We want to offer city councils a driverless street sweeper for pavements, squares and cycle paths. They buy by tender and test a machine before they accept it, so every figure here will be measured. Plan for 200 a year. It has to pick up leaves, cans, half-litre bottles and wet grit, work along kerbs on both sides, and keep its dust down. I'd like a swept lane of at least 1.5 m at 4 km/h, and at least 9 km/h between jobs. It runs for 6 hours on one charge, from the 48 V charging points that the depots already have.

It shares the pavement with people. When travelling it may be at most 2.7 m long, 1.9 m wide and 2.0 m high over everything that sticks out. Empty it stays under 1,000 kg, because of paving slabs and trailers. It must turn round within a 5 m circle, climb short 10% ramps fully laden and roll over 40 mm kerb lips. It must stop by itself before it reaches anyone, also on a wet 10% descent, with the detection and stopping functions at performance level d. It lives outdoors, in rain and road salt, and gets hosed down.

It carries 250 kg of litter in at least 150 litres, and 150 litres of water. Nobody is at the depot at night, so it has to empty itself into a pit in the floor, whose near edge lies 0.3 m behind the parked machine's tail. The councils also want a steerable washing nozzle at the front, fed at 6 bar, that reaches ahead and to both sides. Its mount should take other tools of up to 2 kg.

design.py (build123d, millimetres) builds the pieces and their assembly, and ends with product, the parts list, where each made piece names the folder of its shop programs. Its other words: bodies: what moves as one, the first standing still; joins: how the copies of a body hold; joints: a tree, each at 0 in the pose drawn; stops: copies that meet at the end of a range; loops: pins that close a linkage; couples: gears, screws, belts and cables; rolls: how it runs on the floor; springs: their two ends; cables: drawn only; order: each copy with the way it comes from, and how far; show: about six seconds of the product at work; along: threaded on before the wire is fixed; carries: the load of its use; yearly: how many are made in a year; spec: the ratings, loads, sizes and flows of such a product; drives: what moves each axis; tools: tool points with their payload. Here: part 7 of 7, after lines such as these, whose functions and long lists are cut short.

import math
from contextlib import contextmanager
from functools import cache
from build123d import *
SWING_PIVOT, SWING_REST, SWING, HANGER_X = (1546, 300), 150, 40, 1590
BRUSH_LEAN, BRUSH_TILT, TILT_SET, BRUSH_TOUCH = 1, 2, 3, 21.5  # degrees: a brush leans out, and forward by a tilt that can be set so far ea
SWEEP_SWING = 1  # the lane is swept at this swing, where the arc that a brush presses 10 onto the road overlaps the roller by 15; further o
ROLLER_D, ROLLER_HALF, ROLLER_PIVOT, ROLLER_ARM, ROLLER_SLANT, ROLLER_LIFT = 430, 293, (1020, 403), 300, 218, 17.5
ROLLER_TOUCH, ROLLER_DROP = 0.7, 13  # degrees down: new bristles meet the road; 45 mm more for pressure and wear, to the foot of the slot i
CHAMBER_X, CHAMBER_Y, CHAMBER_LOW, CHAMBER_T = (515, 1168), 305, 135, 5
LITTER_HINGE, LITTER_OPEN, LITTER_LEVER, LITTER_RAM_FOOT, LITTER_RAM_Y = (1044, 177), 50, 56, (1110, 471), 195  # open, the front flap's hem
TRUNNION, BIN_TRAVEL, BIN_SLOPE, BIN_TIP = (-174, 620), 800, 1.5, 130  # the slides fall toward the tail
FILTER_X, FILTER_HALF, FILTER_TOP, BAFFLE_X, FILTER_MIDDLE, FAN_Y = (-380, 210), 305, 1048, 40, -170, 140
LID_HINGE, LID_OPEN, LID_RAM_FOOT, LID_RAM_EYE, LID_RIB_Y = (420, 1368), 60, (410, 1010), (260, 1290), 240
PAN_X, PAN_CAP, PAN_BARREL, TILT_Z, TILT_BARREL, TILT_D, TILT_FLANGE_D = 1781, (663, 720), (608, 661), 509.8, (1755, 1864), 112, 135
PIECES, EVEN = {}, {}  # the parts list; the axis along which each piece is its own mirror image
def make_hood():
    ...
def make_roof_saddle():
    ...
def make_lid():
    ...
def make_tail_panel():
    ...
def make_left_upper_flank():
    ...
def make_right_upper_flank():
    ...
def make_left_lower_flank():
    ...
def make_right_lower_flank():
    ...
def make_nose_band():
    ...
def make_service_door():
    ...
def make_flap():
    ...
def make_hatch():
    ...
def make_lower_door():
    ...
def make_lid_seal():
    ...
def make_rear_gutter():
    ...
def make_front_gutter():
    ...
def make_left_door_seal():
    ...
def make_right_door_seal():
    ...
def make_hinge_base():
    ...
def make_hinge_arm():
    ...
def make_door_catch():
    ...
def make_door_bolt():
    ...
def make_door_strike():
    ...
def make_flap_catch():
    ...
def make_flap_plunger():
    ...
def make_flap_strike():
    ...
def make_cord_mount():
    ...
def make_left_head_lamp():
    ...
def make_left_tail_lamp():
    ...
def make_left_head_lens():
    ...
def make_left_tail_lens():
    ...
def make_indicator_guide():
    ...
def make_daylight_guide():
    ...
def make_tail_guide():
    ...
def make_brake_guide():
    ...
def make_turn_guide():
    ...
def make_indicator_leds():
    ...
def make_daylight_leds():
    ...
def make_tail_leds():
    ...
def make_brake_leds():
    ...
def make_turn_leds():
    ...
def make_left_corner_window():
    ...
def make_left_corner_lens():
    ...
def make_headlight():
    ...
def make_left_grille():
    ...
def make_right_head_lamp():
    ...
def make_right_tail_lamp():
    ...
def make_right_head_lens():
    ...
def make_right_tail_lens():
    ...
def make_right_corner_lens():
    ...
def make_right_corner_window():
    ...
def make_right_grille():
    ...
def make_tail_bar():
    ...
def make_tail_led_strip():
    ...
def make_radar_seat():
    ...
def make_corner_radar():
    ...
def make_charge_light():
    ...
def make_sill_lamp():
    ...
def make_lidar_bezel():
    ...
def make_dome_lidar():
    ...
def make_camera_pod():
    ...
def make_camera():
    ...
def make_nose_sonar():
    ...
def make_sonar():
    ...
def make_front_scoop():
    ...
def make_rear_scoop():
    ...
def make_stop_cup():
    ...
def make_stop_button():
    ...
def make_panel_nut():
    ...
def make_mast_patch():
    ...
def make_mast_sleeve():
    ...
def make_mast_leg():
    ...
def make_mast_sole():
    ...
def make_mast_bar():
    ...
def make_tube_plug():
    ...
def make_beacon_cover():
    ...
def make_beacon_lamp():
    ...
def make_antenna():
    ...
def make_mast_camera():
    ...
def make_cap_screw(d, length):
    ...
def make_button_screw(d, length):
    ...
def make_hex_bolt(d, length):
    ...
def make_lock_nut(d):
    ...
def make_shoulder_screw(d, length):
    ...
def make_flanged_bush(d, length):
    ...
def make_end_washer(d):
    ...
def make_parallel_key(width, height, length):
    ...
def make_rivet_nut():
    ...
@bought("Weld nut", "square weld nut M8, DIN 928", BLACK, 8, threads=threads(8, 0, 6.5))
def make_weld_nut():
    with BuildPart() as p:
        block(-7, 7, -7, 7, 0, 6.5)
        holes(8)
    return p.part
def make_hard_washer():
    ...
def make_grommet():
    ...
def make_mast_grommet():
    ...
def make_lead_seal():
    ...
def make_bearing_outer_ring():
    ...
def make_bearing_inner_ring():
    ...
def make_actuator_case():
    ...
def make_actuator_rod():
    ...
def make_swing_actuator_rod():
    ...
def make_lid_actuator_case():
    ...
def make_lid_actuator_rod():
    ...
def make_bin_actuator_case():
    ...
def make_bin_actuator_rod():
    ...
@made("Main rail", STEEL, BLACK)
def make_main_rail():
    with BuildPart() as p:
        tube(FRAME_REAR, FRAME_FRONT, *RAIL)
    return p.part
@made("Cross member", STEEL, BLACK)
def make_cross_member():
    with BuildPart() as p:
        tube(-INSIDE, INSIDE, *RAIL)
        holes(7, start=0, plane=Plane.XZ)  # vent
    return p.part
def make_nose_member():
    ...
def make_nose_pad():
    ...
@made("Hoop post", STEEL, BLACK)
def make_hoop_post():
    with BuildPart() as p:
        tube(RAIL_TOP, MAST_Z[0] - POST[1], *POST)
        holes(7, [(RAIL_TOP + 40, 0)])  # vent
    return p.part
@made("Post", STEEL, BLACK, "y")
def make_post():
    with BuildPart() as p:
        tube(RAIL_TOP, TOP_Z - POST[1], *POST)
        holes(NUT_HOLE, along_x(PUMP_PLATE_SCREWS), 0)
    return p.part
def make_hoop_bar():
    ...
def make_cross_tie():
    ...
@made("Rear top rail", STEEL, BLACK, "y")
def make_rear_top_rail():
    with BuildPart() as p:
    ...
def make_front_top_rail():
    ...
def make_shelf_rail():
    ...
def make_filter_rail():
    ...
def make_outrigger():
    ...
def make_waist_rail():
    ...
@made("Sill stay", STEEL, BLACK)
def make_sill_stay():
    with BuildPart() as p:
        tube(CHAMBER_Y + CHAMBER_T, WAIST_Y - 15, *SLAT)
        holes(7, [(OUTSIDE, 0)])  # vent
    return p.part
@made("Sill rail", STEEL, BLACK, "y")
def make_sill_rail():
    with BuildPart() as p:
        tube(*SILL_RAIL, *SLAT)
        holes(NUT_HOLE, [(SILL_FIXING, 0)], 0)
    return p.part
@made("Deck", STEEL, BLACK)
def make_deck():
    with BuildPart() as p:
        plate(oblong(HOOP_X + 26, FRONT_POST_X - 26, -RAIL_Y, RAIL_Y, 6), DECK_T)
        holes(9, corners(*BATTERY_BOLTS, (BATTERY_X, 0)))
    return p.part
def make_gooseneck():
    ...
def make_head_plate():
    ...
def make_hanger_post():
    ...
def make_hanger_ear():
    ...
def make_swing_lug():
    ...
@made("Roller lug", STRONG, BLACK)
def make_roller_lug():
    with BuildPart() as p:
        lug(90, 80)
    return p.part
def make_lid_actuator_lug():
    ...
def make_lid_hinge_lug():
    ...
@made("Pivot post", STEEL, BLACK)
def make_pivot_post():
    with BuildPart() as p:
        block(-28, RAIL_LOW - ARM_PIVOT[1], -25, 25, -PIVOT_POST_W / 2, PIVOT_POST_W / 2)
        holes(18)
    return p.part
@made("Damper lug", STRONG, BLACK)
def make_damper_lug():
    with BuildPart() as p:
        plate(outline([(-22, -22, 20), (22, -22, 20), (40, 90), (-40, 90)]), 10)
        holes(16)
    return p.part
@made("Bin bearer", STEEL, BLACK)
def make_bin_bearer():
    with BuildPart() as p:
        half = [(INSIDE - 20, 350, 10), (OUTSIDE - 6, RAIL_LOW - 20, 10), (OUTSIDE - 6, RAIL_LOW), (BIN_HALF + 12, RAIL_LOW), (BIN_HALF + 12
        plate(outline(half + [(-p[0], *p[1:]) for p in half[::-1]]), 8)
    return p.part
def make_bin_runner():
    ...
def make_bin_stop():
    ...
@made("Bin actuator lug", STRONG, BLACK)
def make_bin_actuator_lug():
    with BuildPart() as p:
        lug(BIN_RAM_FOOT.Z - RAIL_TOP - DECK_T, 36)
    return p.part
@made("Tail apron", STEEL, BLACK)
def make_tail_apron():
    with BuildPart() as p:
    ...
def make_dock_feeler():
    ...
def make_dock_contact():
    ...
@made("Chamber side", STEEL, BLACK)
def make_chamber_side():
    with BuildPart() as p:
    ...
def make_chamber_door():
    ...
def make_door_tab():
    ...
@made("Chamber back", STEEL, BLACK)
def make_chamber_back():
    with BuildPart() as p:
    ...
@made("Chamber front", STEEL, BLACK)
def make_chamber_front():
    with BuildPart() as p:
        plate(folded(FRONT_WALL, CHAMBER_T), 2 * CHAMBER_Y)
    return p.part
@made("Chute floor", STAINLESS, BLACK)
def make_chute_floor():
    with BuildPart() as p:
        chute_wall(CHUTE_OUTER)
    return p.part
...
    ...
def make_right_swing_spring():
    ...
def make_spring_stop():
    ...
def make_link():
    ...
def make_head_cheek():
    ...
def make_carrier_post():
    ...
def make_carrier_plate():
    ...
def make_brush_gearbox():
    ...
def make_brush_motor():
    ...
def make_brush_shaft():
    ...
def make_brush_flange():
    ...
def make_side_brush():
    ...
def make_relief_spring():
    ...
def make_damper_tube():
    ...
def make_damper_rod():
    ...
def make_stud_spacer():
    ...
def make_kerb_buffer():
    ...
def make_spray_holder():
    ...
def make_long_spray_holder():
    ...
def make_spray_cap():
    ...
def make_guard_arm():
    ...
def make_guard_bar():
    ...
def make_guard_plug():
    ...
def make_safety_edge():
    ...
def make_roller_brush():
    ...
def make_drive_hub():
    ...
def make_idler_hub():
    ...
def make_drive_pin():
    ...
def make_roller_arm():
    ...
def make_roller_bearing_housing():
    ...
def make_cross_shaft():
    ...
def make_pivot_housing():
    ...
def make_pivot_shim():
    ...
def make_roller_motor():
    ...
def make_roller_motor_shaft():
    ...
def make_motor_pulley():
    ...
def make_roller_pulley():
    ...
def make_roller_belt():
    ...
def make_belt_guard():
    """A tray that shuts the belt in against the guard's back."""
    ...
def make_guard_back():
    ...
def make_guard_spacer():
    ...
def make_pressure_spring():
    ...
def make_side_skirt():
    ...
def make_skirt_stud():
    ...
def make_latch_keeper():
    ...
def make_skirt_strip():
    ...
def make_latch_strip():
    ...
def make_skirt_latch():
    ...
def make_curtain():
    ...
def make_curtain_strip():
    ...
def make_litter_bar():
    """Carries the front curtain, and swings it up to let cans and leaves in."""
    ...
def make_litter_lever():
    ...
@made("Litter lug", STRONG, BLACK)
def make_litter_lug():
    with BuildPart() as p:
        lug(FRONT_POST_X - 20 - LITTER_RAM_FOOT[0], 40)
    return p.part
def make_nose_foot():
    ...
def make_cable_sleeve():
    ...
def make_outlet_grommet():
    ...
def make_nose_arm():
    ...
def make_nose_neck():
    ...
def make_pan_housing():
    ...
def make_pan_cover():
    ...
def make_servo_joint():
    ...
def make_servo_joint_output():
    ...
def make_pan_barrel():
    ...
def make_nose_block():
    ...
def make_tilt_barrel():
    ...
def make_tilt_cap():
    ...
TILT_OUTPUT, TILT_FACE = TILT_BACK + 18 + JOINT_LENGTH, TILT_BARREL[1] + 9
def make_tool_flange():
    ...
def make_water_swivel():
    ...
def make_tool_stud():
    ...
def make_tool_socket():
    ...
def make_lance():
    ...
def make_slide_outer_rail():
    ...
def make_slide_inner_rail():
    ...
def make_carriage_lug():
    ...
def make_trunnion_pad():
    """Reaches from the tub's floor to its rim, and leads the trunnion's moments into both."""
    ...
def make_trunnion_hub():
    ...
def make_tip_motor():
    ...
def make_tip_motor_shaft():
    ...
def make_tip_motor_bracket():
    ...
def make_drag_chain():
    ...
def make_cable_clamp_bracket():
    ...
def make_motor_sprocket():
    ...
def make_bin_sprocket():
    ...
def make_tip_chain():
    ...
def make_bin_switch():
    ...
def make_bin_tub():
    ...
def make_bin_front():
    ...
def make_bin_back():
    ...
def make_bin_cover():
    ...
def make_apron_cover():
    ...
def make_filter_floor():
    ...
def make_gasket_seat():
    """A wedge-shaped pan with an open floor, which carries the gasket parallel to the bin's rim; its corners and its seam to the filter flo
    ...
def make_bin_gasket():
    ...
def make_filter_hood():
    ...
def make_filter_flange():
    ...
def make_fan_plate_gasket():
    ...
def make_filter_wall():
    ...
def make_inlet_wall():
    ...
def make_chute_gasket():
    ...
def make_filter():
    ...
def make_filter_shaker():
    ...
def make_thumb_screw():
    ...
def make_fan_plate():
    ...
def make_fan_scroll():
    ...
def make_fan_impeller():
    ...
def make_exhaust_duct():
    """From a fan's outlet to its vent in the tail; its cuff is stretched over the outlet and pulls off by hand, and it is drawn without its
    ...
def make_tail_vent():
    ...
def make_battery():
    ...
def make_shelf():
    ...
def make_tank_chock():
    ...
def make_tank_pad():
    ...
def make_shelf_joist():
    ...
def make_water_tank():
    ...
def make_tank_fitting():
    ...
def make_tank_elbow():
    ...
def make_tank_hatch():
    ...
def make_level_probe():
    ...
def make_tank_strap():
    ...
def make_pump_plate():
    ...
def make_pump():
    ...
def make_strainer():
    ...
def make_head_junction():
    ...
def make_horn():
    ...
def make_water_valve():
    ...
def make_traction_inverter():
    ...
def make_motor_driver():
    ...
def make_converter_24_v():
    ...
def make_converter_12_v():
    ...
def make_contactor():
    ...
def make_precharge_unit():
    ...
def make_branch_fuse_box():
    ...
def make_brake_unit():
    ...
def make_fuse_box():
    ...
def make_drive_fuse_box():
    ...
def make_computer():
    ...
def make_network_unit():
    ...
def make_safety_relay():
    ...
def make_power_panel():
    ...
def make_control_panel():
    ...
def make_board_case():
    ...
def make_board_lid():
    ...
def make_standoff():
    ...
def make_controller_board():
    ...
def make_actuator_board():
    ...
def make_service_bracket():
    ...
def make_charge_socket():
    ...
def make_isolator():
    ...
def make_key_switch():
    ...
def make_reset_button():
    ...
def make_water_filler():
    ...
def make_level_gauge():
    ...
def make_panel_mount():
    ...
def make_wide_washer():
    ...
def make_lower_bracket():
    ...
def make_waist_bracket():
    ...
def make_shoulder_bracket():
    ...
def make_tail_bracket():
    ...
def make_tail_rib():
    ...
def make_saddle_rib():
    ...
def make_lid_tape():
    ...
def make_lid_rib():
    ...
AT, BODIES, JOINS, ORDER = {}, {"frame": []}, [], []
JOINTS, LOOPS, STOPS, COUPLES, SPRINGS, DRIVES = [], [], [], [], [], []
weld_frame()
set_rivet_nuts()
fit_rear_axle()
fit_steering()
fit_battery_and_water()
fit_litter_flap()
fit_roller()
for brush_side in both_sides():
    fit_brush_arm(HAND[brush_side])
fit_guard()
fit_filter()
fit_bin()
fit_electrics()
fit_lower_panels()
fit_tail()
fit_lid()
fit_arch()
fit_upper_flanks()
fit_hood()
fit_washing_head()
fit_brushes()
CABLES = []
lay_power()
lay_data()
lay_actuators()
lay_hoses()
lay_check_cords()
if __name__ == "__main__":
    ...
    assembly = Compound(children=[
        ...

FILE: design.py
        *[place * make_front_top_rail() for place in AT["Front top rail"]],  # Front top rail
        *[place * make_shelf_rail() for place in AT["Shelf rail"]],  # Shelf rail
        *[place * make_filter_rail() for place in AT["Filter rail"]],  # Filter rail
        *[place * make_bin_runner() for place in AT["Bin runner"]],  # Bin runner
        *[place * make_outrigger() for place in AT["Outrigger"]],  # Outrigger
        *[place * make_waist_rail() for place in AT["Waist rail"]],  # Waist rail
        *[place * make_swing_lug() for place in AT["Swing lug"]],  # Swing lug
        *[place * make_bin_stop() for place in AT["Bin stop"]],  # Bin stop
        *[place * make_cross_tie() for place in AT["Cross tie"]],  # Cross tie
        *[place * make_hoop_bar() for place in AT["Hoop bar"]],  # Hoop bar
        *[place * make_gooseneck() for place in AT["Gooseneck"]],  # Gooseneck
        *[place * make_nose_member() for place in AT["Nose member"]],  # Nose member
        *[place * make_head_plate() for place in AT["Head plate"]],  # Head plate
        *[place * make_nose_pad() for place in AT["Nose pad"]],  # Nose pad
        *[place * make_lid_hinge_lug() for place in AT["Lid hinge lug"]],  # Lid hinge lug
        *[place * make_lid_actuator_lug() for place in AT["Lid actuator lug"]],  # Lid actuator lug
        *[place * make_hanger_post() for place in AT["Hanger post"]],  # Hanger post
        *[place * make_hanger_ear() for place in AT["Hanger ear"]],  # Hanger ear
        *[place * make_spring_stop() for place in AT["Spring stop"]],  # Spring stop
        *[place * make_rivet_nut() for place in AT["Rivet nut"]],  # Rivet nut
        *[place * make_flanged_bush(16, 17) for place in AT["Flanged bush 16x17"]],  # Flanged bush 16x17
        *[place * make_transaxle() for place in AT["Transaxle"]],  # Transaxle
        *[place * make_brake_drum() for place in AT["Brake drum"]],  # Brake drum
        *[place * make_axle_saddle() for place in AT["Axle saddle"]],  # Axle saddle
        *[place * make_trailing_arm_cheek() for place in AT["Trailing arm cheek"]],  # Trailing arm cheek
        *[place * make_hex_bolt(12, 30) for place in AT["Hex bolt M12x30"]],  # Hex bolt M12x30
        *[place * make_shoulder_screw(16, 60) for place in AT["Shoulder screw 16x60"]],  # Shoulder screw 16x60
        *[place * make_lock_nut(12) for place in AT["Lock nut M12"]],  # Lock nut M12
        *[place * make_shock_body() for place in AT["Shock body"]],  # Shock body
        *[place * make_shock_rod() for place in AT["Shock rod"]],  # Shock rod
        *[place * make_bump_rubber() for place in AT["Bump rubber"]],  # Bump rubber
        *[place * make_road_spring() for place in AT["Road spring"]],  # Road spring
        *[place * make_spring_collar() for place in AT["Spring collar"]],  # Spring collar
        *[place * make_rear_rim() for place in AT["Rear rim"]],  # Rear rim
        *[place * make_rear_tyre() for place in AT["Rear tyre"]],  # Rear tyre
        *[place * make_hex_bolt(10, 25) for place in AT["Hex bolt M10x25"]],  # Hex bolt M10x25
        *[place * make_grommet() for place in AT["Grommet"]],  # Grommet
        *[place * make_cable_sleeve() for place in AT["Cable sleeve"]],  # Cable sleeve
        *[place * make_kingpin() for place in AT["Kingpin"]],  # Kingpin
        *[place * make_kingpin_seal() for place in AT["Kingpin seal"]],  # Kingpin seal
        *[place * make_main_bearing_cup() for place in AT["Main bearing cup"]],  # Main bearing cup
        *[place * make_main_bearing_cone() for place in AT["Main bearing cone"]],  # Main bearing cone
        *[place * make_steering_housing() for place in AT["Steering housing"]],  # Steering housing
        *[place * make_taper_bearing_cup() for place in AT["Taper bearing cup"]],  # Taper bearing cup
        *[place * make_taper_bearing_cone() for place in AT["Taper bearing cone"]],  # Taper bearing cone
        *[place * make_gear_hub_seal() for place in AT["Gear hub seal"]],  # Gear hub seal
        *[place * make_grease_nipple() for place in AT["Grease nipple"]],  # Grease nipple
        *[place * make_parallel_key(8, 7, 50) for place in AT["Parallel key 8x7x50"]],  # Parallel key 8x7x50
        *[place * make_steering_gear() for place in AT["Steering gear"]],  # Steering gear
        *[place * make_kingpin_nut() for place in AT["Kingpin nut"]],  # Kingpin nut
        *[place * make_encoder_magnet() for place in AT["Encoder magnet"]],  # Encoder magnet
        *[place * make_fork_crown() for place in AT["Fork crown"]],  # Fork crown
        *[place * make_fork_leg() for place in AT["Fork leg"]],  # Fork leg
        *[place * make_hex_bolt(10, 30) for place in AT["Hex bolt M10x30"]],  # Hex bolt M10x30
        *[place * make_servo_bridge() for place in AT["Servo bridge"]],  # Servo bridge
        *[place * make_steering_servo() for place in AT["Steering servo"]],  # Steering servo
        *[place * make_steering_servo_shaft() for place in AT["Steering servo shaft"]],  # Steering servo shaft
        *[place * make_cap_screw(6, 16) for place in AT["Cap screw M6x16"]],  # Cap screw M6x16
        *[place * make_parallel_key(6, 6, 40) for place in AT["Parallel key 6x6x40"]],  # Parallel key 6x6x40
        *[place * make_steering_pinion() for place in AT["Steering pinion"]],  # Steering pinion
        *[place * make_end_washer(8) for place in AT["End washer M8"]],  # End washer M8
        *[place * make_hex_bolt(8, 16) for place in AT["Hex bolt M8x16"]],  # Hex bolt M8x16
        *[place * make_steering_encoder() for place in AT["Steering encoder"]],  # Steering encoder
        *[place * make_front_hub() for place in AT["Front hub"]],  # Front hub
        *[place * make_front_axle() for place in AT["Front axle"]],  # Front axle
        *[place * make_bearing_outer_ring() for place in AT["Bearing outer ring"]],  # Bearing outer ring
        *[place * make_bearing_inner_ring() for place in AT["Bearing inner ring"]],  # Bearing inner ring
        *[place * make_axle_spacer() for place in AT["Axle spacer"]],  # Axle spacer
        *[place * make_front_rim() for place in AT["Front rim"]],  # Front rim
        *[place * make_front_tyre() for place in AT["Front tyre"]],  # Front tyre
        *[place * make_battery() for place in AT["Battery"]],  # Battery
        *[place * make_hex_bolt(8, 25) for place in AT["Hex bolt M8x25"]],  # Hex bolt M8x25
        *[place * make_lock_nut(8) for place in AT["Lock nut M8"]],  # Lock nut M8
        *[place * make_shelf() for place in AT["Shelf"]],  # Shelf
        *[place * make_shelf_joist() for place in AT["Shelf joist"]],  # Shelf joist
        *[place * make_tank_chock() for place in AT["Tank chock"]],  # Tank chock
        *[place * make_tank_pad() for place in AT["Tank pad"]],  # Tank pad
        *[place * make_button_screw(6, 16) for place in AT["Button screw M6x16"]],  # Button screw M6x16
        *[place * make_water_tank() for place in AT["Water tank"]],  # Water tank
        *[place * make_tank_elbow() for place in AT["Tank elbow"]],  # Tank elbow
        *[place * make_tank_fitting() for place in AT["Tank fitting"]],  # Tank fitting
        *[place * make_tank_hatch() for place in AT["Tank hatch"]],  # Tank hatch
        *[place * make_level_probe() for place in AT["Level probe"]],  # Level probe
        *[place * make_tank_strap() for place in AT["Tank strap"]],  # Tank strap
        *[place * make_pump_plate() for place in AT["Pump plate"]],  # Pump plate
        *[place * make_pump() for place in AT["Mist pump"]],  # Mist pump
        *[place * make_cap_screw(5, 12) for place in AT["Cap screw M5x12"]],  # Cap screw M5x12
        *[place * make_pump() for place in AT["Wash pump"]],  # Wash pump
        *[place * make_head_junction() for place in AT["Head junction"]],  # Head junction
        *[place * make_water_valve() for place in AT["Water valve"]],  # Water valve
        *[place * make_horn() for place in AT["Horn"]],  # Horn
        *[place * make_button_screw(6, 20) for place in AT["Button screw M6x20"]],  # Button screw M6x20
        *[place * make_strainer() for place in AT["Strainer"]],  # Strainer
        *[place * make_flanged_bush(10, 5) for place in AT["Flanged bush 10x5"]],  # Flanged bush 10x5
        *[place * make_actuator_case() for place in AT["Flap actuator case"]],  # Flap actuator case
        *[place * make_actuator_rod() for place in AT["Flap actuator rod"]],  # Flap actuator rod
        *[place * make_shoulder_screw(10, 50) for place in AT["Shoulder screw 10x50"]],  # Shoulder screw 10x50
        *[place * make_litter_bar() for place in AT["Litter bar"]],  # Litter bar
        *[place * make_litter_lever() for place in AT["Litter lever"]],  # Litter lever
        *[place * make_curtain() for place in AT["Curtain"]],  # Curtain
        *[place * make_curtain_strip() for place in AT["Curtain strip"]],  # Curtain strip
        *[place * make_button_screw(5, 16) for place in AT["Button screw M5x16"]],  # Button screw M5x16
        *[place * make_shoulder_screw(10, 10) for place in AT["Shoulder screw 10x10"]],  # Shoulder screw 10x10
        *[place * make_roller_brush() for place in AT["Roller brush"]],  # Roller brush
        *[place * make_idler_hub() for place in AT["Idler hub"]],  # Idler hub
        *[place * make_drive_pin() for place in AT["Drive pin"]],  # Drive pin
        *[place * make_drive_hub() for place in AT["Drive hub"]],  # Drive hub
        *[place * make_chamber_door() for place in AT["Chamber door"]],  # Chamber door
        *[place * make_door_tab() for place in AT["Door tab"]],  # Door tab
        *[place * make_button_screw(6, 10) for place in AT["Button screw M6x10"]],  # Button screw M6x10
        *[place * make_pivot_housing() for place in AT["Pivot housing"]],  # Pivot housing
        *[place * make_button_screw(5, 12) for place in AT["Button screw M5x12"]],  # Button screw M5x12
        *[place * make_flanged_bush(40, 30) for place in AT["Flanged bush 40x30"]],  # Flanged bush 40x30
        *[place * make_cross_shaft() for place in AT["Cross shaft"]],  # Cross shaft
        *[place * make_pivot_shim() for place in AT["Pivot shim"]],  # Pivot shim
        *[place * make_roller_arm() for place in AT["Roller arm"]],  # Roller arm
        *[place * make_roller_bearing_housing() for place in AT["Roller bearing housing"]],  # Roller bearing housing
        *[place * make_shoulder_screw(10, 20) for place in AT["Shoulder screw 10x20"]],  # Shoulder screw 10x20
        *[place * make_pressure_spring() for place in AT["Pressure spring"]],  # Pressure spring
        *[place * make_roller_motor() for place in AT["Roller motor"]],  # Roller motor
        *[place * make_roller_motor_shaft() for place in AT["Roller motor shaft"]],  # Roller motor shaft
        *[place * make_end_washer(6) for place in AT["End washer M6"]],  # End washer M6
        *[place * make_parallel_key(6, 6, 20) for place in AT["Parallel key 6x6x20"]],  # Parallel key 6x6x20
        *[place * make_parallel_key(5, 5, 20) for place in AT["Parallel key 5x5x20"]],  # Parallel key 5x5x20
        *[place * make_guard_back() for place in AT["Guard back"]],  # Guard back
        *[place * make_guard_spacer() for place in AT["Guard spacer"]],  # Guard spacer
        *[place * make_roller_pulley() for place in AT["Roller pulley"]],  # Roller pulley
        *[place * make_motor_pulley() for place in AT["Motor pulley"]],  # Motor pulley
        *[place * make_end_washer(5) for place in AT["End washer M5"]],  # End washer M5
        *[place * make_roller_belt() for place in AT["Roller belt"]],  # Roller belt
        *[place * make_belt_guard() for place in AT["Belt guard"]],  # Belt guard
        *[place * make_cap_screw(6, 65) for place in AT["Cap screw M6x65"]],  # Cap screw M6x65
        *[place * make_actuator_case() for place in AT["Actuator case"]],  # Actuator case
        *[place * make_actuator_rod() for place in AT["Actuator rod"]],  # Actuator rod
        *[place * make_cap_screw(6, 12) for place in AT["Cap screw M6x12"]],  # Cap screw M6x12
        *[place * make_side_skirt() for place in AT["Side skirt"]],  # Side skirt
        *[place * make_skirt_strip() for place in AT["Skirt strip"]],  # Skirt strip
        *[place * make_latch_keeper() for place in AT["Latch keeper"]],  # Latch keeper
        *[place * make_latch_strip() for place in AT["Latch strip"]],  # Latch strip
        *[place * make_skirt_stud() for place in AT["Skirt stud"]],  # Skirt stud
        *[place * make_skirt_latch() for place in AT["Skirt latch"]],  # Skirt latch
        *[place * make_cap_screw(3, 5) for place in AT["Cap screw M3x5"]],  # Cap screw M3x5
        *[place * make_swing_ear() for place in AT["Swing ear"]],  # Swing ear
        *[place * make_swing_cheek() for place in AT["Swing cheek"]],  # Swing cheek
        *[place * make_stud_block() for place in AT["Stud block"]],  # Stud block
        *[place * make_swing_lever() for place in AT["Swing lever"]],  # Swing lever
        *[place * make_flanged_bush(16, 9) for place in AT["Flanged bush 16x9"]],  # Flanged bush 16x9
        *[place * make_spring_arbor() for place in AT["Spring arbor"]],  # Spring arbor

        *[place * make_right_swing_spring() for place in AT["Right swing spring"]],  # Right swing spring
        *[place * make_swing_pin() for place in AT["Swing pin"]],  # Swing pin
        *[place * make_link() for place in AT["Lower link"]],  # Lower link
        *[place * make_flanged_bush(10, 10) for place in AT["Flanged bush 10x10"]],  # Flanged bush 10x10
        *[place * make_link() for place in AT["Upper link"]],  # Upper link
        *[place * make_carrier_plate() for place in AT["Carrier plate"]],  # Carrier plate
        *[place * make_carrier_post() for place in AT["Carrier post"]],  # Carrier post
        *[place * make_head_cheek() for place in AT["Head cheek"]],  # Head cheek
        *[place * make_cap_screw(8, 40) for place in AT["Cap screw M8x40"]],  # Cap screw M8x40
        *[place * make_brush_gearbox() for place in AT["Brush gearbox"]],  # Brush gearbox
        *[place * make_brush_shaft() for place in AT["Brush shaft"]],  # Brush shaft
        *[place * make_brush_motor() for place in AT["Brush motor"]],  # Brush motor
        *[place * make_hex_bolt(8, 20) for place in AT["Hex bolt M8x20"]],  # Hex bolt M8x20
        *[place * make_kerb_buffer() for place in AT["Kerb buffer"]],  # Kerb buffer
        *[place * make_spray_holder() for place in AT["Spray holder"]],  # Spray holder
        *[place * make_spray_cap() for place in AT["Spray cap"]],  # Spray cap
        *[place * make_shoulder_screw(10, 30) for place in AT["Shoulder screw 10x30"]],  # Shoulder screw 10x30
        *[place * make_shoulder_screw(10, 70) for place in AT["Shoulder screw 10x70"]],  # Shoulder screw 10x70
        *[place * make_stud_spacer() for place in AT["Stud spacer"]],  # Stud spacer
        *[place * make_damper_tube() for place in AT["Damper tube"]],  # Damper tube
        *[place * make_damper_rod() for place in AT["Damper rod"]],  # Damper rod
        *[place * make_shoulder_screw(10, 40) for place in AT["Shoulder screw 10x40"]],  # Shoulder screw 10x40
        *[place * make_relief_spring() for place in AT["Relief spring"]],  # Relief spring
        *[place * make_brush_flange() for place in AT["Brush flange"]],  # Brush flange
        *[place * make_actuator_case() for place in AT["Swing actuator case"]],  # Swing actuator case
        *[place * make_swing_actuator_rod() for place in AT["Swing actuator rod"]],  # Swing actuator rod
        *[place * make_left_swing_spring() for place in AT["Left swing spring"]],  # Left swing spring
        *[place * make_guard_bar() for place in AT["Guard bar"]],  # Guard bar
        *[place * make_guard_arm() for place in AT["Guard arm"]],  # Guard arm
        *[place * make_guard_plug() for place in AT["Guard plug"]],  # Guard plug
        *[place * make_safety_edge() for place in AT["Safety edge"]],  # Safety edge
        *[place * make_long_spray_holder() for place in AT["Long spray holder"]],  # Long spray holder
        *[place * make_chute_cover() for place in AT["Chute cover"]],  # Chute cover
        *[place * make_thumb_nut() for place in AT["Thumb nut"]],  # Thumb nut
        *[place * make_filter_floor() for place in AT["Filter floor"]],  # Filter floor
        *[place * make_filter_wall() for place in AT["Filter wall"]],  # Filter wall
        *[place * make_inlet_wall() for place in AT["Inlet wall"]],  # Inlet wall
        *[place * make_filter_hood() for place in AT["Filter hood"]],  # Filter hood
        *[place * make_filter_flange() for place in AT["Filter flange"]],  # Filter flange
        *[place * make_gasket_seat() for place in AT["Gasket seat"]],  # Gasket seat
        *[place * make_fan_plate_gasket() for place in AT["Fan plate gasket"]],  # Fan plate gasket
        *[place * make_bin_gasket() for place in AT["Bin gasket"]],  # Bin gasket
        *[place * make_chute_gasket() for place in AT["Chute gasket"]],  # Chute gasket
        *[place * make_filter() for place in AT["Filter"]],  # Filter
        *[place * make_filter_shaker() for place in AT["Filter shaker"]],  # Filter shaker
        *[place * make_fan_plate() for place in AT["Fan plate"]],  # Fan plate
        *[place * make_lead_seal() for place in AT["Lead seal"]],  # Lead seal
        *[place * make_thumb_screw() for place in AT["Thumb screw"]],  # Thumb screw
        *[place * make_fan_scroll() for place in AT["Fan scroll"]],  # Fan scroll
        *[place * make_fan_impeller() for place in AT["Fan impeller"]],  # Fan impeller
        *[place * make_cap_screw(5, 10) for place in AT["Cap screw M5x10"]],  # Cap screw M5x10
        *[place * make_exhaust_duct() for place in AT["Exhaust duct"]],  # Exhaust duct
        *[place * make_drag_chain() for place in AT["Drag chain"]],  # Drag chain
        *[place * make_bin_switch() for place in AT["Bin switch"]],  # Bin switch
        *[place * make_button_screw(4, 10) for place in AT["Button screw M4x10"]],  # Button screw M4x10
        *[place * make_bin_actuator_case() for place in AT["Bin actuator case"]],  # Bin actuator case
        *[place * make_bin_actuator_rod() for place in AT["Bin actuator rod"]],  # Bin actuator rod
        *[place * make_bin_tub() for place in AT["Bin tub"]],  # Bin tub
        *[place * make_bin_front() for place in AT["Bin front"]],  # Bin front
        *[place * make_bin_back() for place in AT["Bin back"]],  # Bin back
        *[place * make_trunnion_pad() for place in AT["Trunnion pad"]],  # Trunnion pad
        *[place * make_trunnion_hub() for place in AT["Trunnion hub"]],  # Trunnion hub
        *[place * make_bin_sprocket() for place in AT["Bin sprocket"]],  # Bin sprocket
        *[place * make_hard_washer() for place in AT["Hard washer"]],  # Hard washer
        *[place * make_slide_outer_rail() for place in AT["Slide outer rail"]],  # Slide outer rail
        *[place * make_slide_inner_rail() for place in AT["Slide inner rail"]],  # Slide inner rail
        *[place * make_carriage_lug() for place in AT["Carriage lug"]],  # Carriage lug
        *[place * make_tip_motor_bracket() for place in AT["Tip motor bracket"]],  # Tip motor bracket
        *[place * make_cable_clamp_bracket() for place in AT["Cable clamp bracket"]],  # Cable clamp bracket
        *[place * make_tip_motor() for place in AT["Tip motor"]],  # Tip motor
        *[place * make_tip_motor_shaft() for place in AT["Tip motor shaft"]],  # Tip motor shaft
        *[place * make_motor_sprocket() for place in AT["Motor sprocket"]],  # Motor sprocket
        *[place * make_tip_chain() for place in AT["Tip chain"]],  # Tip chain
        *[place * make_bin_cover() for place in AT["Bin cover"]],  # Bin cover
        *[place * make_lock_nut(5) for place in AT["Lock nut M5"]],  # Lock nut M5
        *[place * make_apron_cover() for place in AT["Apron cover"]],  # Apron cover
        *[place * make_button_screw(5, 10) for place in AT["Button screw M5x10"]],  # Button screw M5x10
        *[place * make_control_panel() for place in AT["Control panel"]],  # Control panel
        *[place * make_computer() for place in AT["Computer"]],  # Computer
        *[place * make_button_screw(4, 8) for place in AT["Button screw M4x8"]],  # Button screw M4x8
        *[place * make_network_unit() for place in AT["Network unit"]],  # Network unit
        *[place * make_safety_relay() for place in AT["Safety relay"]],  # Safety relay
        *[place * make_service_bracket() for place in AT["Service bracket"]],  # Service bracket
        *[place * make_key_switch() for place in AT["Key switch"]],  # Key switch
        *[place * make_panel_nut() for place in AT["Panel nut"]],  # Panel nut
        *[place * make_charge_socket() for place in AT["Charge socket"]],  # Charge socket
        *[place * make_level_gauge() for place in AT["Level gauge"]],  # Level gauge
        *[place * make_dock_contact() for place in AT["Dock contact"]],  # Dock contact
        *[place * make_dock_feeler() for place in AT["Dock feeler"]],  # Dock feeler
        *[place * make_power_panel() for place in AT["Power panel"]],  # Power panel
        *[place * make_traction_inverter() for place in AT["Traction inverter"]],  # Traction inverter
        *[place * make_contactor() for place in AT["Contactor"]],  # Contactor
        *[place * make_fuse_box() for place in AT["Fuse box"]],  # Fuse box
        *[place * make_drive_fuse_box() for place in AT["Drive fuse box"]],  # Drive fuse box
        *[place * make_converter_24_v() for place in AT["Converter 24 V"]],  # Converter 24 V
        *[place * make_converter_12_v() for place in AT["Converter 12 V"]],  # Converter 12 V
        *[place * make_motor_driver() for place in AT["Motor driver"]],  # Motor driver
        *[place * make_precharge_unit() for place in AT["Precharge unit"]],  # Precharge unit
        *[place * make_branch_fuse_box() for place in AT["Branch fuse box"]],  # Branch fuse box
        *[place * make_reset_button() for place in AT["Reset button"]],  # Reset button
        *[place * make_water_filler() for place in AT["Water filler"]],  # Water filler
        *[place * make_isolator() for place in AT["Isolator"]],  # Isolator
        *[place * make_board_case() for place in AT["Board case"]],  # Board case
        *[place * make_standoff() for place in AT["Standoff"]],  # Standoff
        *[place * make_controller_board() for place in AT["Controller board"]],  # Controller board
        *[place * make_cap_screw(3, 6) for place in AT["Cap screw M3x6"]],  # Cap screw M3x6
        *[place * make_board_lid() for place in AT["Board lid"]],  # Board lid
        *[place * make_cap_screw(3, 10) for place in AT["Cap screw M3x10"]],  # Cap screw M3x10
        *[place * make_actuator_board() for place in AT["Actuator board"]],  # Actuator board
        *[place * make_brake_unit() for place in AT["Brake unit"]],  # Brake unit
        *[place * make_nose_band() for place in AT["Nose band"]],  # Nose band
        *[place * make_lower_bracket() for place in AT["Lower bracket"]],  # Lower bracket
        *[place * make_panel_mount() for place in AT["Panel mount"]],  # Panel mount
        *[place * make_radar_seat() for place in AT["Radar seat"]],  # Radar seat
        *[place * make_corner_radar() for place in AT["Safety radar"]],  # Safety radar
        *[place * make_right_lower_flank() for place in AT["Right lower flank"]],  # Right lower flank
        *[place * make_sill_lamp() for place in AT["Sill lamp"]],  # Sill lamp
        *[place * make_lower_door() for place in AT["Lower door"]],  # Lower door
        *[place * make_hinge_base() for place in AT["Hinge base"]],  # Hinge base
        *[place * make_hinge_arm() for place in AT["Hinge arm"]],  # Hinge arm
        *[place * make_door_strike() for place in AT["Door strike"]],  # Door strike
        *[place * make_cord_mount() for place in AT["Cord mount"]],  # Cord mount
        *[place * make_door_catch() for place in AT["Door catch"]],  # Door catch
        *[place * make_door_bolt() for place in AT["Door bolt"]],  # Door bolt
        *[place * make_hatch() for place in AT["Hatch"]],  # Hatch
        *[place * make_left_lower_flank() for place in AT["Left lower flank"]],  # Left lower flank
        *[place * make_tail_panel() for place in AT["Tail panel"]],  # Tail panel
        *[place * make_tail_bar() for place in AT["Tail bar"]],  # Tail bar
        *[place * make_tail_led_strip() for place in AT["Tail LED strip"]],  # Tail LED strip
        *[place * make_camera_pod() for place in AT["Camera pod"]],  # Camera pod
        *[place * make_camera() for place in AT["Camera"]],  # Camera
        *[place * make_stop_cup() for place in AT["Stop cup"]],  # Stop cup
        *[place * make_stop_button() for place in AT["Stop button"]],  # Stop button
        *[place * make_tail_bracket() for place in AT["Tail bracket"]],  # Tail bracket
        *[place * make_right_tail_lamp() for place in AT["Right tail lamp"]],  # Right tail lamp
        *[place * make_tail_guide() for place in AT["Tail guide"]],  # Tail guide
        *[place * make_tail_leds() for place in AT["Tail LEDs"]],  # Tail LEDs
        *[place * make_brake_guide() for place in AT["Brake guide"]],  # Brake guide
        *[place * make_brake_leds() for place in AT["Brake LEDs"]],  # Brake LEDs
        *[place * make_turn_guide() for place in AT["Turn guide"]],  # Turn guide
        *[place * make_turn_leds() for place in AT["Turn LEDs"]],  # Turn LEDs
        *[place * make_right_tail_lens() for place in AT["Right tail lens"]],  # Right tail lens
        *[place * make_tail_vent() for place in AT["Tail vent"]],  # Tail vent
        *[place * make_tail_rib() for place in AT["Tail rib"]],  # Tail rib
        *[place * make_left_tail_lamp() for place in AT["Left tail lamp"]],  # Left tail lamp
        *[place * make_left_tail_lens() for place in AT["Left tail lens"]],  # Left tail lens
        *[place * make_button_screw(6, 30) for place in AT["Button screw M6x30"]],  # Button screw M6x30
        *[place * make_lid_seal() for place in AT["Lid seal"]],  # Lid seal
        *[place * make_lid_actuator_case() for place in AT["Lid actuator case"]],  # Lid actuator case
        *[place * make_lid_actuator_rod() for place in AT["Lid actuator rod"]],  # Lid actuator rod
        *[place * make_lid() for place in AT["Lid"]],  # Lid
        *[place * make_lid_tape() for place in AT["Lid tape"]],  # Lid tape
        *[place * make_lid_rib() for place in AT["Lid rib"]],  # Lid rib
        *[place * make_shoulder_screw(10, 12) for place in AT["Shoulder screw 10x12"]],  # Shoulder screw 10x12
        *[place * make_roof_saddle() for place in AT["Roof saddle"]],  # Roof saddle
        *[place * make_rear_gutter() for place in AT["Rear gutter"]],  # Rear gutter
        *[place * make_front_gutter() for place in AT["Front gutter"]],  # Front gutter
        *[place * make_saddle_rib() for place in AT["Saddle rib"]],  # Saddle rib
        *[place * make_mast_patch() for place in AT["Mast patch"]],  # Mast patch
        *[place * make_mast_bar() for place in AT["Mast bar"]],  # Mast bar
        *[place * make_mast_leg() for place in AT["Mast leg"]],  # Mast leg
        *[place * make_mast_sole() for place in AT["Mast sole"]],  # Mast sole
        *[place * make_mast_sleeve() for place in AT["Mast sleeve"]],  # Mast sleeve
        *[place * make_mast_grommet() for place in AT["Mast grommet"]],  # Mast grommet
        *[place * make_tube_plug() for place in AT["Tube plug"]],  # Tube plug
        *[place * make_beacon_cover() for place in AT["Beacon cover"]],  # Beacon cover
        *[place * make_beacon_lamp() for place in AT["Beacon lamp"]],  # Beacon lamp
        *[place * make_antenna() for place in AT["Antenna"]],  # Antenna
        *[place * make_mast_camera() for place in AT["Mast camera"]],  # Mast camera
        *[place * make_cap_screw(8, 16) for place in AT["Cap screw M8x16"]],  # Cap screw M8x16
        *[place * make_right_upper_flank() for place in AT["Right upper flank"]],  # Right upper flank
        *[place * make_right_door_seal() for place in AT["Right door seal"]],  # Right door seal
        *[place * make_lidar_bezel() for place in AT["Lidar bezel"]],  # Lidar bezel
        *[place * make_dome_lidar() for place in AT["Dome lidar"]],  # Dome lidar
        *[place * make_rear_scoop() for place in AT["Rear scoop"]],  # Rear scoop
        *[place * make_charge_light() for place in AT["Charge light"]],  # Charge light
        *[place * make_waist_bracket() for place in AT["Waist bracket"]],  # Waist bracket
        *[place * make_shoulder_bracket() for place in AT["Shoulder bracket"]],  # Shoulder bracket
        *[place * make_flap() for place in AT["Flap"]],  # Flap
        *[place * make_flap_strike() for place in AT["Flap strike"]],  # Flap strike
        *[place * make_flap_catch() for place in AT["Flap catch"]],  # Flap catch
        *[place * make_flap_plunger() for place in AT["Flap plunger"]],  # Flap plunger
        *[place * make_wide_washer() for place in AT["Wide washer"]],  # Wide washer
        *[place * make_left_upper_flank() for place in AT["Left upper flank"]],  # Left upper flank
        *[place * make_left_door_seal() for place in AT["Left door seal"]],  # Left door seal
        *[place * make_hood() for place in AT["Hood"]],  # Hood
        *[place * make_right_head_lamp() for place in AT["Right head lamp"]],  # Right head lamp
        *[place * make_indicator_guide() for place in AT["Indicator guide"]],  # Indicator guide
        *[place * make_indicator_leds() for place in AT["Indicator LEDs"]],  # Indicator LEDs
        *[place * make_daylight_guide() for place in AT["Daylight guide"]],  # Daylight guide
        *[place * make_daylight_leds() for place in AT["Daylight LEDs"]],  # Daylight LEDs
        *[place * make_right_head_lens() for place in AT["Right head lens"]],  # Right head lens
        *[place * make_right_corner_window() for place in AT["Right corner window"]],  # Right corner window
        *[place * make_headlight() for place in AT["Headlight"]],  # Headlight
        *[place * make_corner_radar() for place in AT["Corner radar"]],  # Corner radar
        *[place * make_right_corner_lens() for place in AT["Right corner lens"]],  # Right corner lens
        *[place * make_right_grille() for place in AT["Right grille"]],  # Right grille
        *[place * make_sonar() for place in AT["Sonar"]],  # Sonar
        *[place * make_nose_sonar() for place in AT["Nose sonar"]],  # Nose sonar
        *[place * make_front_scoop() for place in AT["Front scoop"]],  # Front scoop
        *[place * make_service_door() for place in AT["Service door"]],  # Service door
        *[place * make_left_head_lamp() for place in AT["Left head lamp"]],  # Left head lamp
        *[place * make_left_head_lens() for place in AT["Left head lens"]],  # Left head lens
        *[place * make_left_corner_window() for place in AT["Left corner window"]],  # Left corner window
        *[place * make_left_corner_lens() for place in AT["Left corner lens"]],  # Left corner lens
        *[place * make_left_grille() for place in AT["Left grille"]],  # Left grille
        *[place * make_nose_arm() for place in AT["Nose arm"]],  # Nose arm
        *[place * make_nose_foot() for place in AT["Nose foot"]],  # Nose foot
        *[place * make_nose_neck() for place in AT["Nose neck"]],  # Nose neck
        *[place * make_pan_housing() for place in AT["Pan housing"]],  # Pan housing
        *[place * make_outlet_grommet() for place in AT["Outlet grommet"]],  # Outlet grommet
        *[place * make_servo_joint() for place in AT["Servo joint"]],  # Servo joint
        *[place * make_servo_joint_output() for place in AT["Servo joint output"]],  # Servo joint output
        *[place * make_pan_cover() for place in AT["Pan cover"]],  # Pan cover
        *[place * make_pan_barrel() for place in AT["Pan barrel"]],  # Pan barrel
        *[place * make_nose_block() for place in AT["Nose block"]],  # Nose block
        *[place * make_button_screw(5, 60) for place in AT["Button screw M5x60"]],  # Button screw M5x60
        *[place * make_tilt_barrel() for place in AT["Tilt barrel"]],  # Tilt barrel
        *[place * make_tilt_cap() for place in AT["Tilt cap"]],  # Tilt cap
        *[place * make_button_screw(5, 20) for place in AT["Button screw M5x20"]],  # Button screw M5x20
        *[place * make_tool_flange() for place in AT["Tool flange"]],  # Tool flange
        *[place * make_tool_socket() for place in AT["Tool socket"]],  # Tool socket
        *[place * make_water_swivel() for place in AT["Water swivel"]],  # Water swivel
        *[place * make_lance() for place in AT["Lance"]],  # Lance
        *[place * make_tool_stud() for place in AT["Tool stud"]],  # Tool stud
        *[place * make_side_brush() for place in AT["Side brush"]],  # Side brush
        *[place * make_hex_bolt(8, 30) for place in AT["Hex bolt M8x30"]],  # Hex bolt M8x30
    ])

product = {
    "name": "Autonomous street sweeper",
    "yearly": 200,

    # Hexagon bolts are of class 8.8. Screws without a lock nut go in with medium threadlocker. Bristles are drawn stiff, and bend where a brush is lowered onto the road
    "pieces": PIECES,
    "bodies": BODIES,
    # Bushes, keys, spring pins, plugs, the cable sleeve, the shaft seal and the probe's grommet are sold oversize, and are drawn as pressed
    "joins": JOINS,
    # A lock or a push latch keeps each door shut, and its torque hinges keep it open; holds_by and stops name one hinge alone, also where a check cord comes taut first
    # It empties itself: the bin is driven out on its slides over the depot's pit, and only then tipped; both drives lock themselves, and stop for anyone in the tail radars' field.
    "joints": JOINTS,
    "stops": STOPS,
    # An actuator's pin is listed where weight or a spring holds it, at the end of the rod's slot; it leaves that end when its load meets something
    "loops": LOOPS,
    "couples": COUPLES,
    "springs": SPRINGS,
    # One motor drives both rear wheels through the differential, and each is listed with half its torque
    # A linear actuator's "rated" is its force on the shortest lever of the range, "peak" on the longest, and "brake" its self-locking screw
    "drives": DRIVES,
    # Supply rails
    #   51.2 V, 200 A: battery with its own fuse and protection - isolator - fuse box; charge socket and dock contacts feed in through fuses and diodes, and are dead to the touch
    #   51.2 V, 200 A, switched: fuse box - two contactors in series - traction inverter, and the drive fuse box with a fuse for each motor driver, the steering servo, each fan and the 24 V converter;
    #   the first contactor closes without current, the precharge unit then fills all capacitors with 1.6 A at most, and itself feeds the second one's coil once they stand at 95%
    #   24 V, 30 A, switched: converter - cable 10 - branch fuse box: 10 A and a cable 7 for each of four actuator boards, 5 A and a cable 6 for the washing head
    #   12 V, 30 A: converter on the fuse box - cable 10 - branch fuse box: computer, controller board and brake unit 10 A, network unit 3 A, safety relay with the coils 5 A; cables 7;
    #   horn and headlights 7.5 A, cables 5
    # Loads
    #   transaxle motor, 70 A, 220 A peak: inverter, phase cable 20; its encoder and spring-applied parking brake: inverter, cable 7
    #   drum brakes: brake unit, a hose 10 to each wheel; the computer meters them over the bus, and they go on fully when the safety relay lets go
    #   roller motor, 40 A peak: driver 1, cable 10; brush motors, 10 A peak: drivers 2 and 3, cables 8; the Hall sensors run in the same cables
    #   steering servo, 20 A peak, and fans, 10 A each, have drivers built in: cables 8; they and the kingpin encoder talk to the computer on cables 5;
    #   the fans stand still in transit, while the lance washes, while the filter is shaken and while the lid is open
    #   each actuator board has three bridges of 3.2 A for short runs, and a one-way output for what runs on: a low-side MOSFET with a flyback diode and a fuse of 5 A
    #   bridges, board 1: roller lift and both lid actuators, of which the lid runs alone; board 2: right brush arm; board 3: left brush arm and litter flap;
    #   board 4: both bin actuators and the tip motor, one job at a time; a cable 6 each, and a cable 4 for each absolute position, so that none needs homing;
    #   the tip motor's two run in the drag chain
    #   one-way outputs, board 1: filter shaker, 1.7 A; board 2: wash pump, 3.8 A; board 3: mist pump, 1.3 A; board 4: water valve, 0.4 A; a cable 6 each
    #   servo joints with brakes and encoders built in: a hybrid cable 6 each from the head junction, with 24 V and the bus, through the nose arm
    #   cameras, corner radars, sonars and the horn, which warns before it starts, reverses, sprays or dumps: computer; lidars and antennas: network unit; cables 4 and 5
    #   controller board: brake lights, door locks, right and left turn lights, charge lights with the level gauge, running and tail lights with the beacons and the headlights' switching input
    #   two stop buttons, safety edge, four safety radars and six door contacts: safety relay, which takes the inverter's torque away, applies the drums and drops
    #   both contactors, whose mirror contacts it reads; every drive is then dead, and the parking brake and the water valve close
    #   key switch and reset button, in series behind the flaps: after a stop button, the edge or a door, the safety relay closes again only on a reset with the key on
    #   bin switch and the inverter's speed output: safety relay, which enables traction only with the bin home; cables 5
    # Cables that share a way are tied to the frame as one loom, and hoses have ear clamps; ties, clamps and the plugs' halves aren't drawn
    "cables": CABLES,
    "rolls": {"along": [1, 0, 0], "wheels": [["front wheel", "Front tyre-1"], ["right wheel", "Rear tyre-1"], ["left wheel", "Rear tyre-2"]]},
    "tools": [{"on": "Tool flange-1", "at": [TILT_FACE, 0, TILT_Z], "payload_kg": 2}],
    "carries": [{"on": ["Bin tub-1"], "newtons": 2500}, {"on": ["Water tank-1"], "newtons": 1500}],
    # The battery is charged in place; to be renewed it is hoisted out after the hood, the tank and the shelf.
    "order": ORDER,
    "show": [
        {"light": True, "seconds": 0.3},
        {"move": {"left brush swing": SWEEP_SWING, "right brush swing": SWEEP_SWING, "left brush lift": -BRUSH_TOUCH, "right brush lift": -BRUSH_TOUCH, "roller lift": -ROLLER_TOUCH, "nozzle tilt": -45}, "seconds": 1},
        {"move": {"roll": 700, "left brush": 1440, "right brush": 1440, "roller": -2880, "left fan": 3600, "right fan": 3600, "nozzle pan": -90, "litter flap": LITTER_OPEN}, "seconds": 2, "steady": True},
        {"move": {"roll": 1050, "left brush": 2160, "right brush": 2160, "roller": -4320, "left fan": 5400, "right fan": 5400, "nozzle pan": -150, "litter flap": 0, "right brush swing": SWING}, "seconds": 1, "steady": True},
        {"move": {"left brush swing": 0, "right brush swing": 0, "left brush lift": 0, "right brush lift": 0, "roller lift": ROLLER_LIFT, "steering": 45, "nozzle pan": 0, "nozzle tilt": 0}, "seconds": 1.2},
        {"move": {"steering": 0, "lid": LID_OPEN, "bin": BIN_TRAVEL}, "seconds": 1.2},
        {"move": {"bin tip": BIN_TIP}, "seconds": 1},
    ],
    # Sweeping takes 2150 W of the 6200 W installed, from 12.9 kWh that can be used.
    "spec": {"grams": 850000, "volts": 48, "watts": 2150, "run_hours": 6,
             "flows": [{"of": "air", "bar": 0.015, "in": [CHAMBER_X[0] - 20, 0, 340], "out": [FILTER_MIDDLE, FAN_Y, FILTER_TOP + 2]},
                       {"of": "water", "bar": 6, "in": [TILT_OUTPUT - 15, 0, TILT_Z], "out": [TILT_FACE + 8, 125, TILT_Z], "bore": 3}]},
}
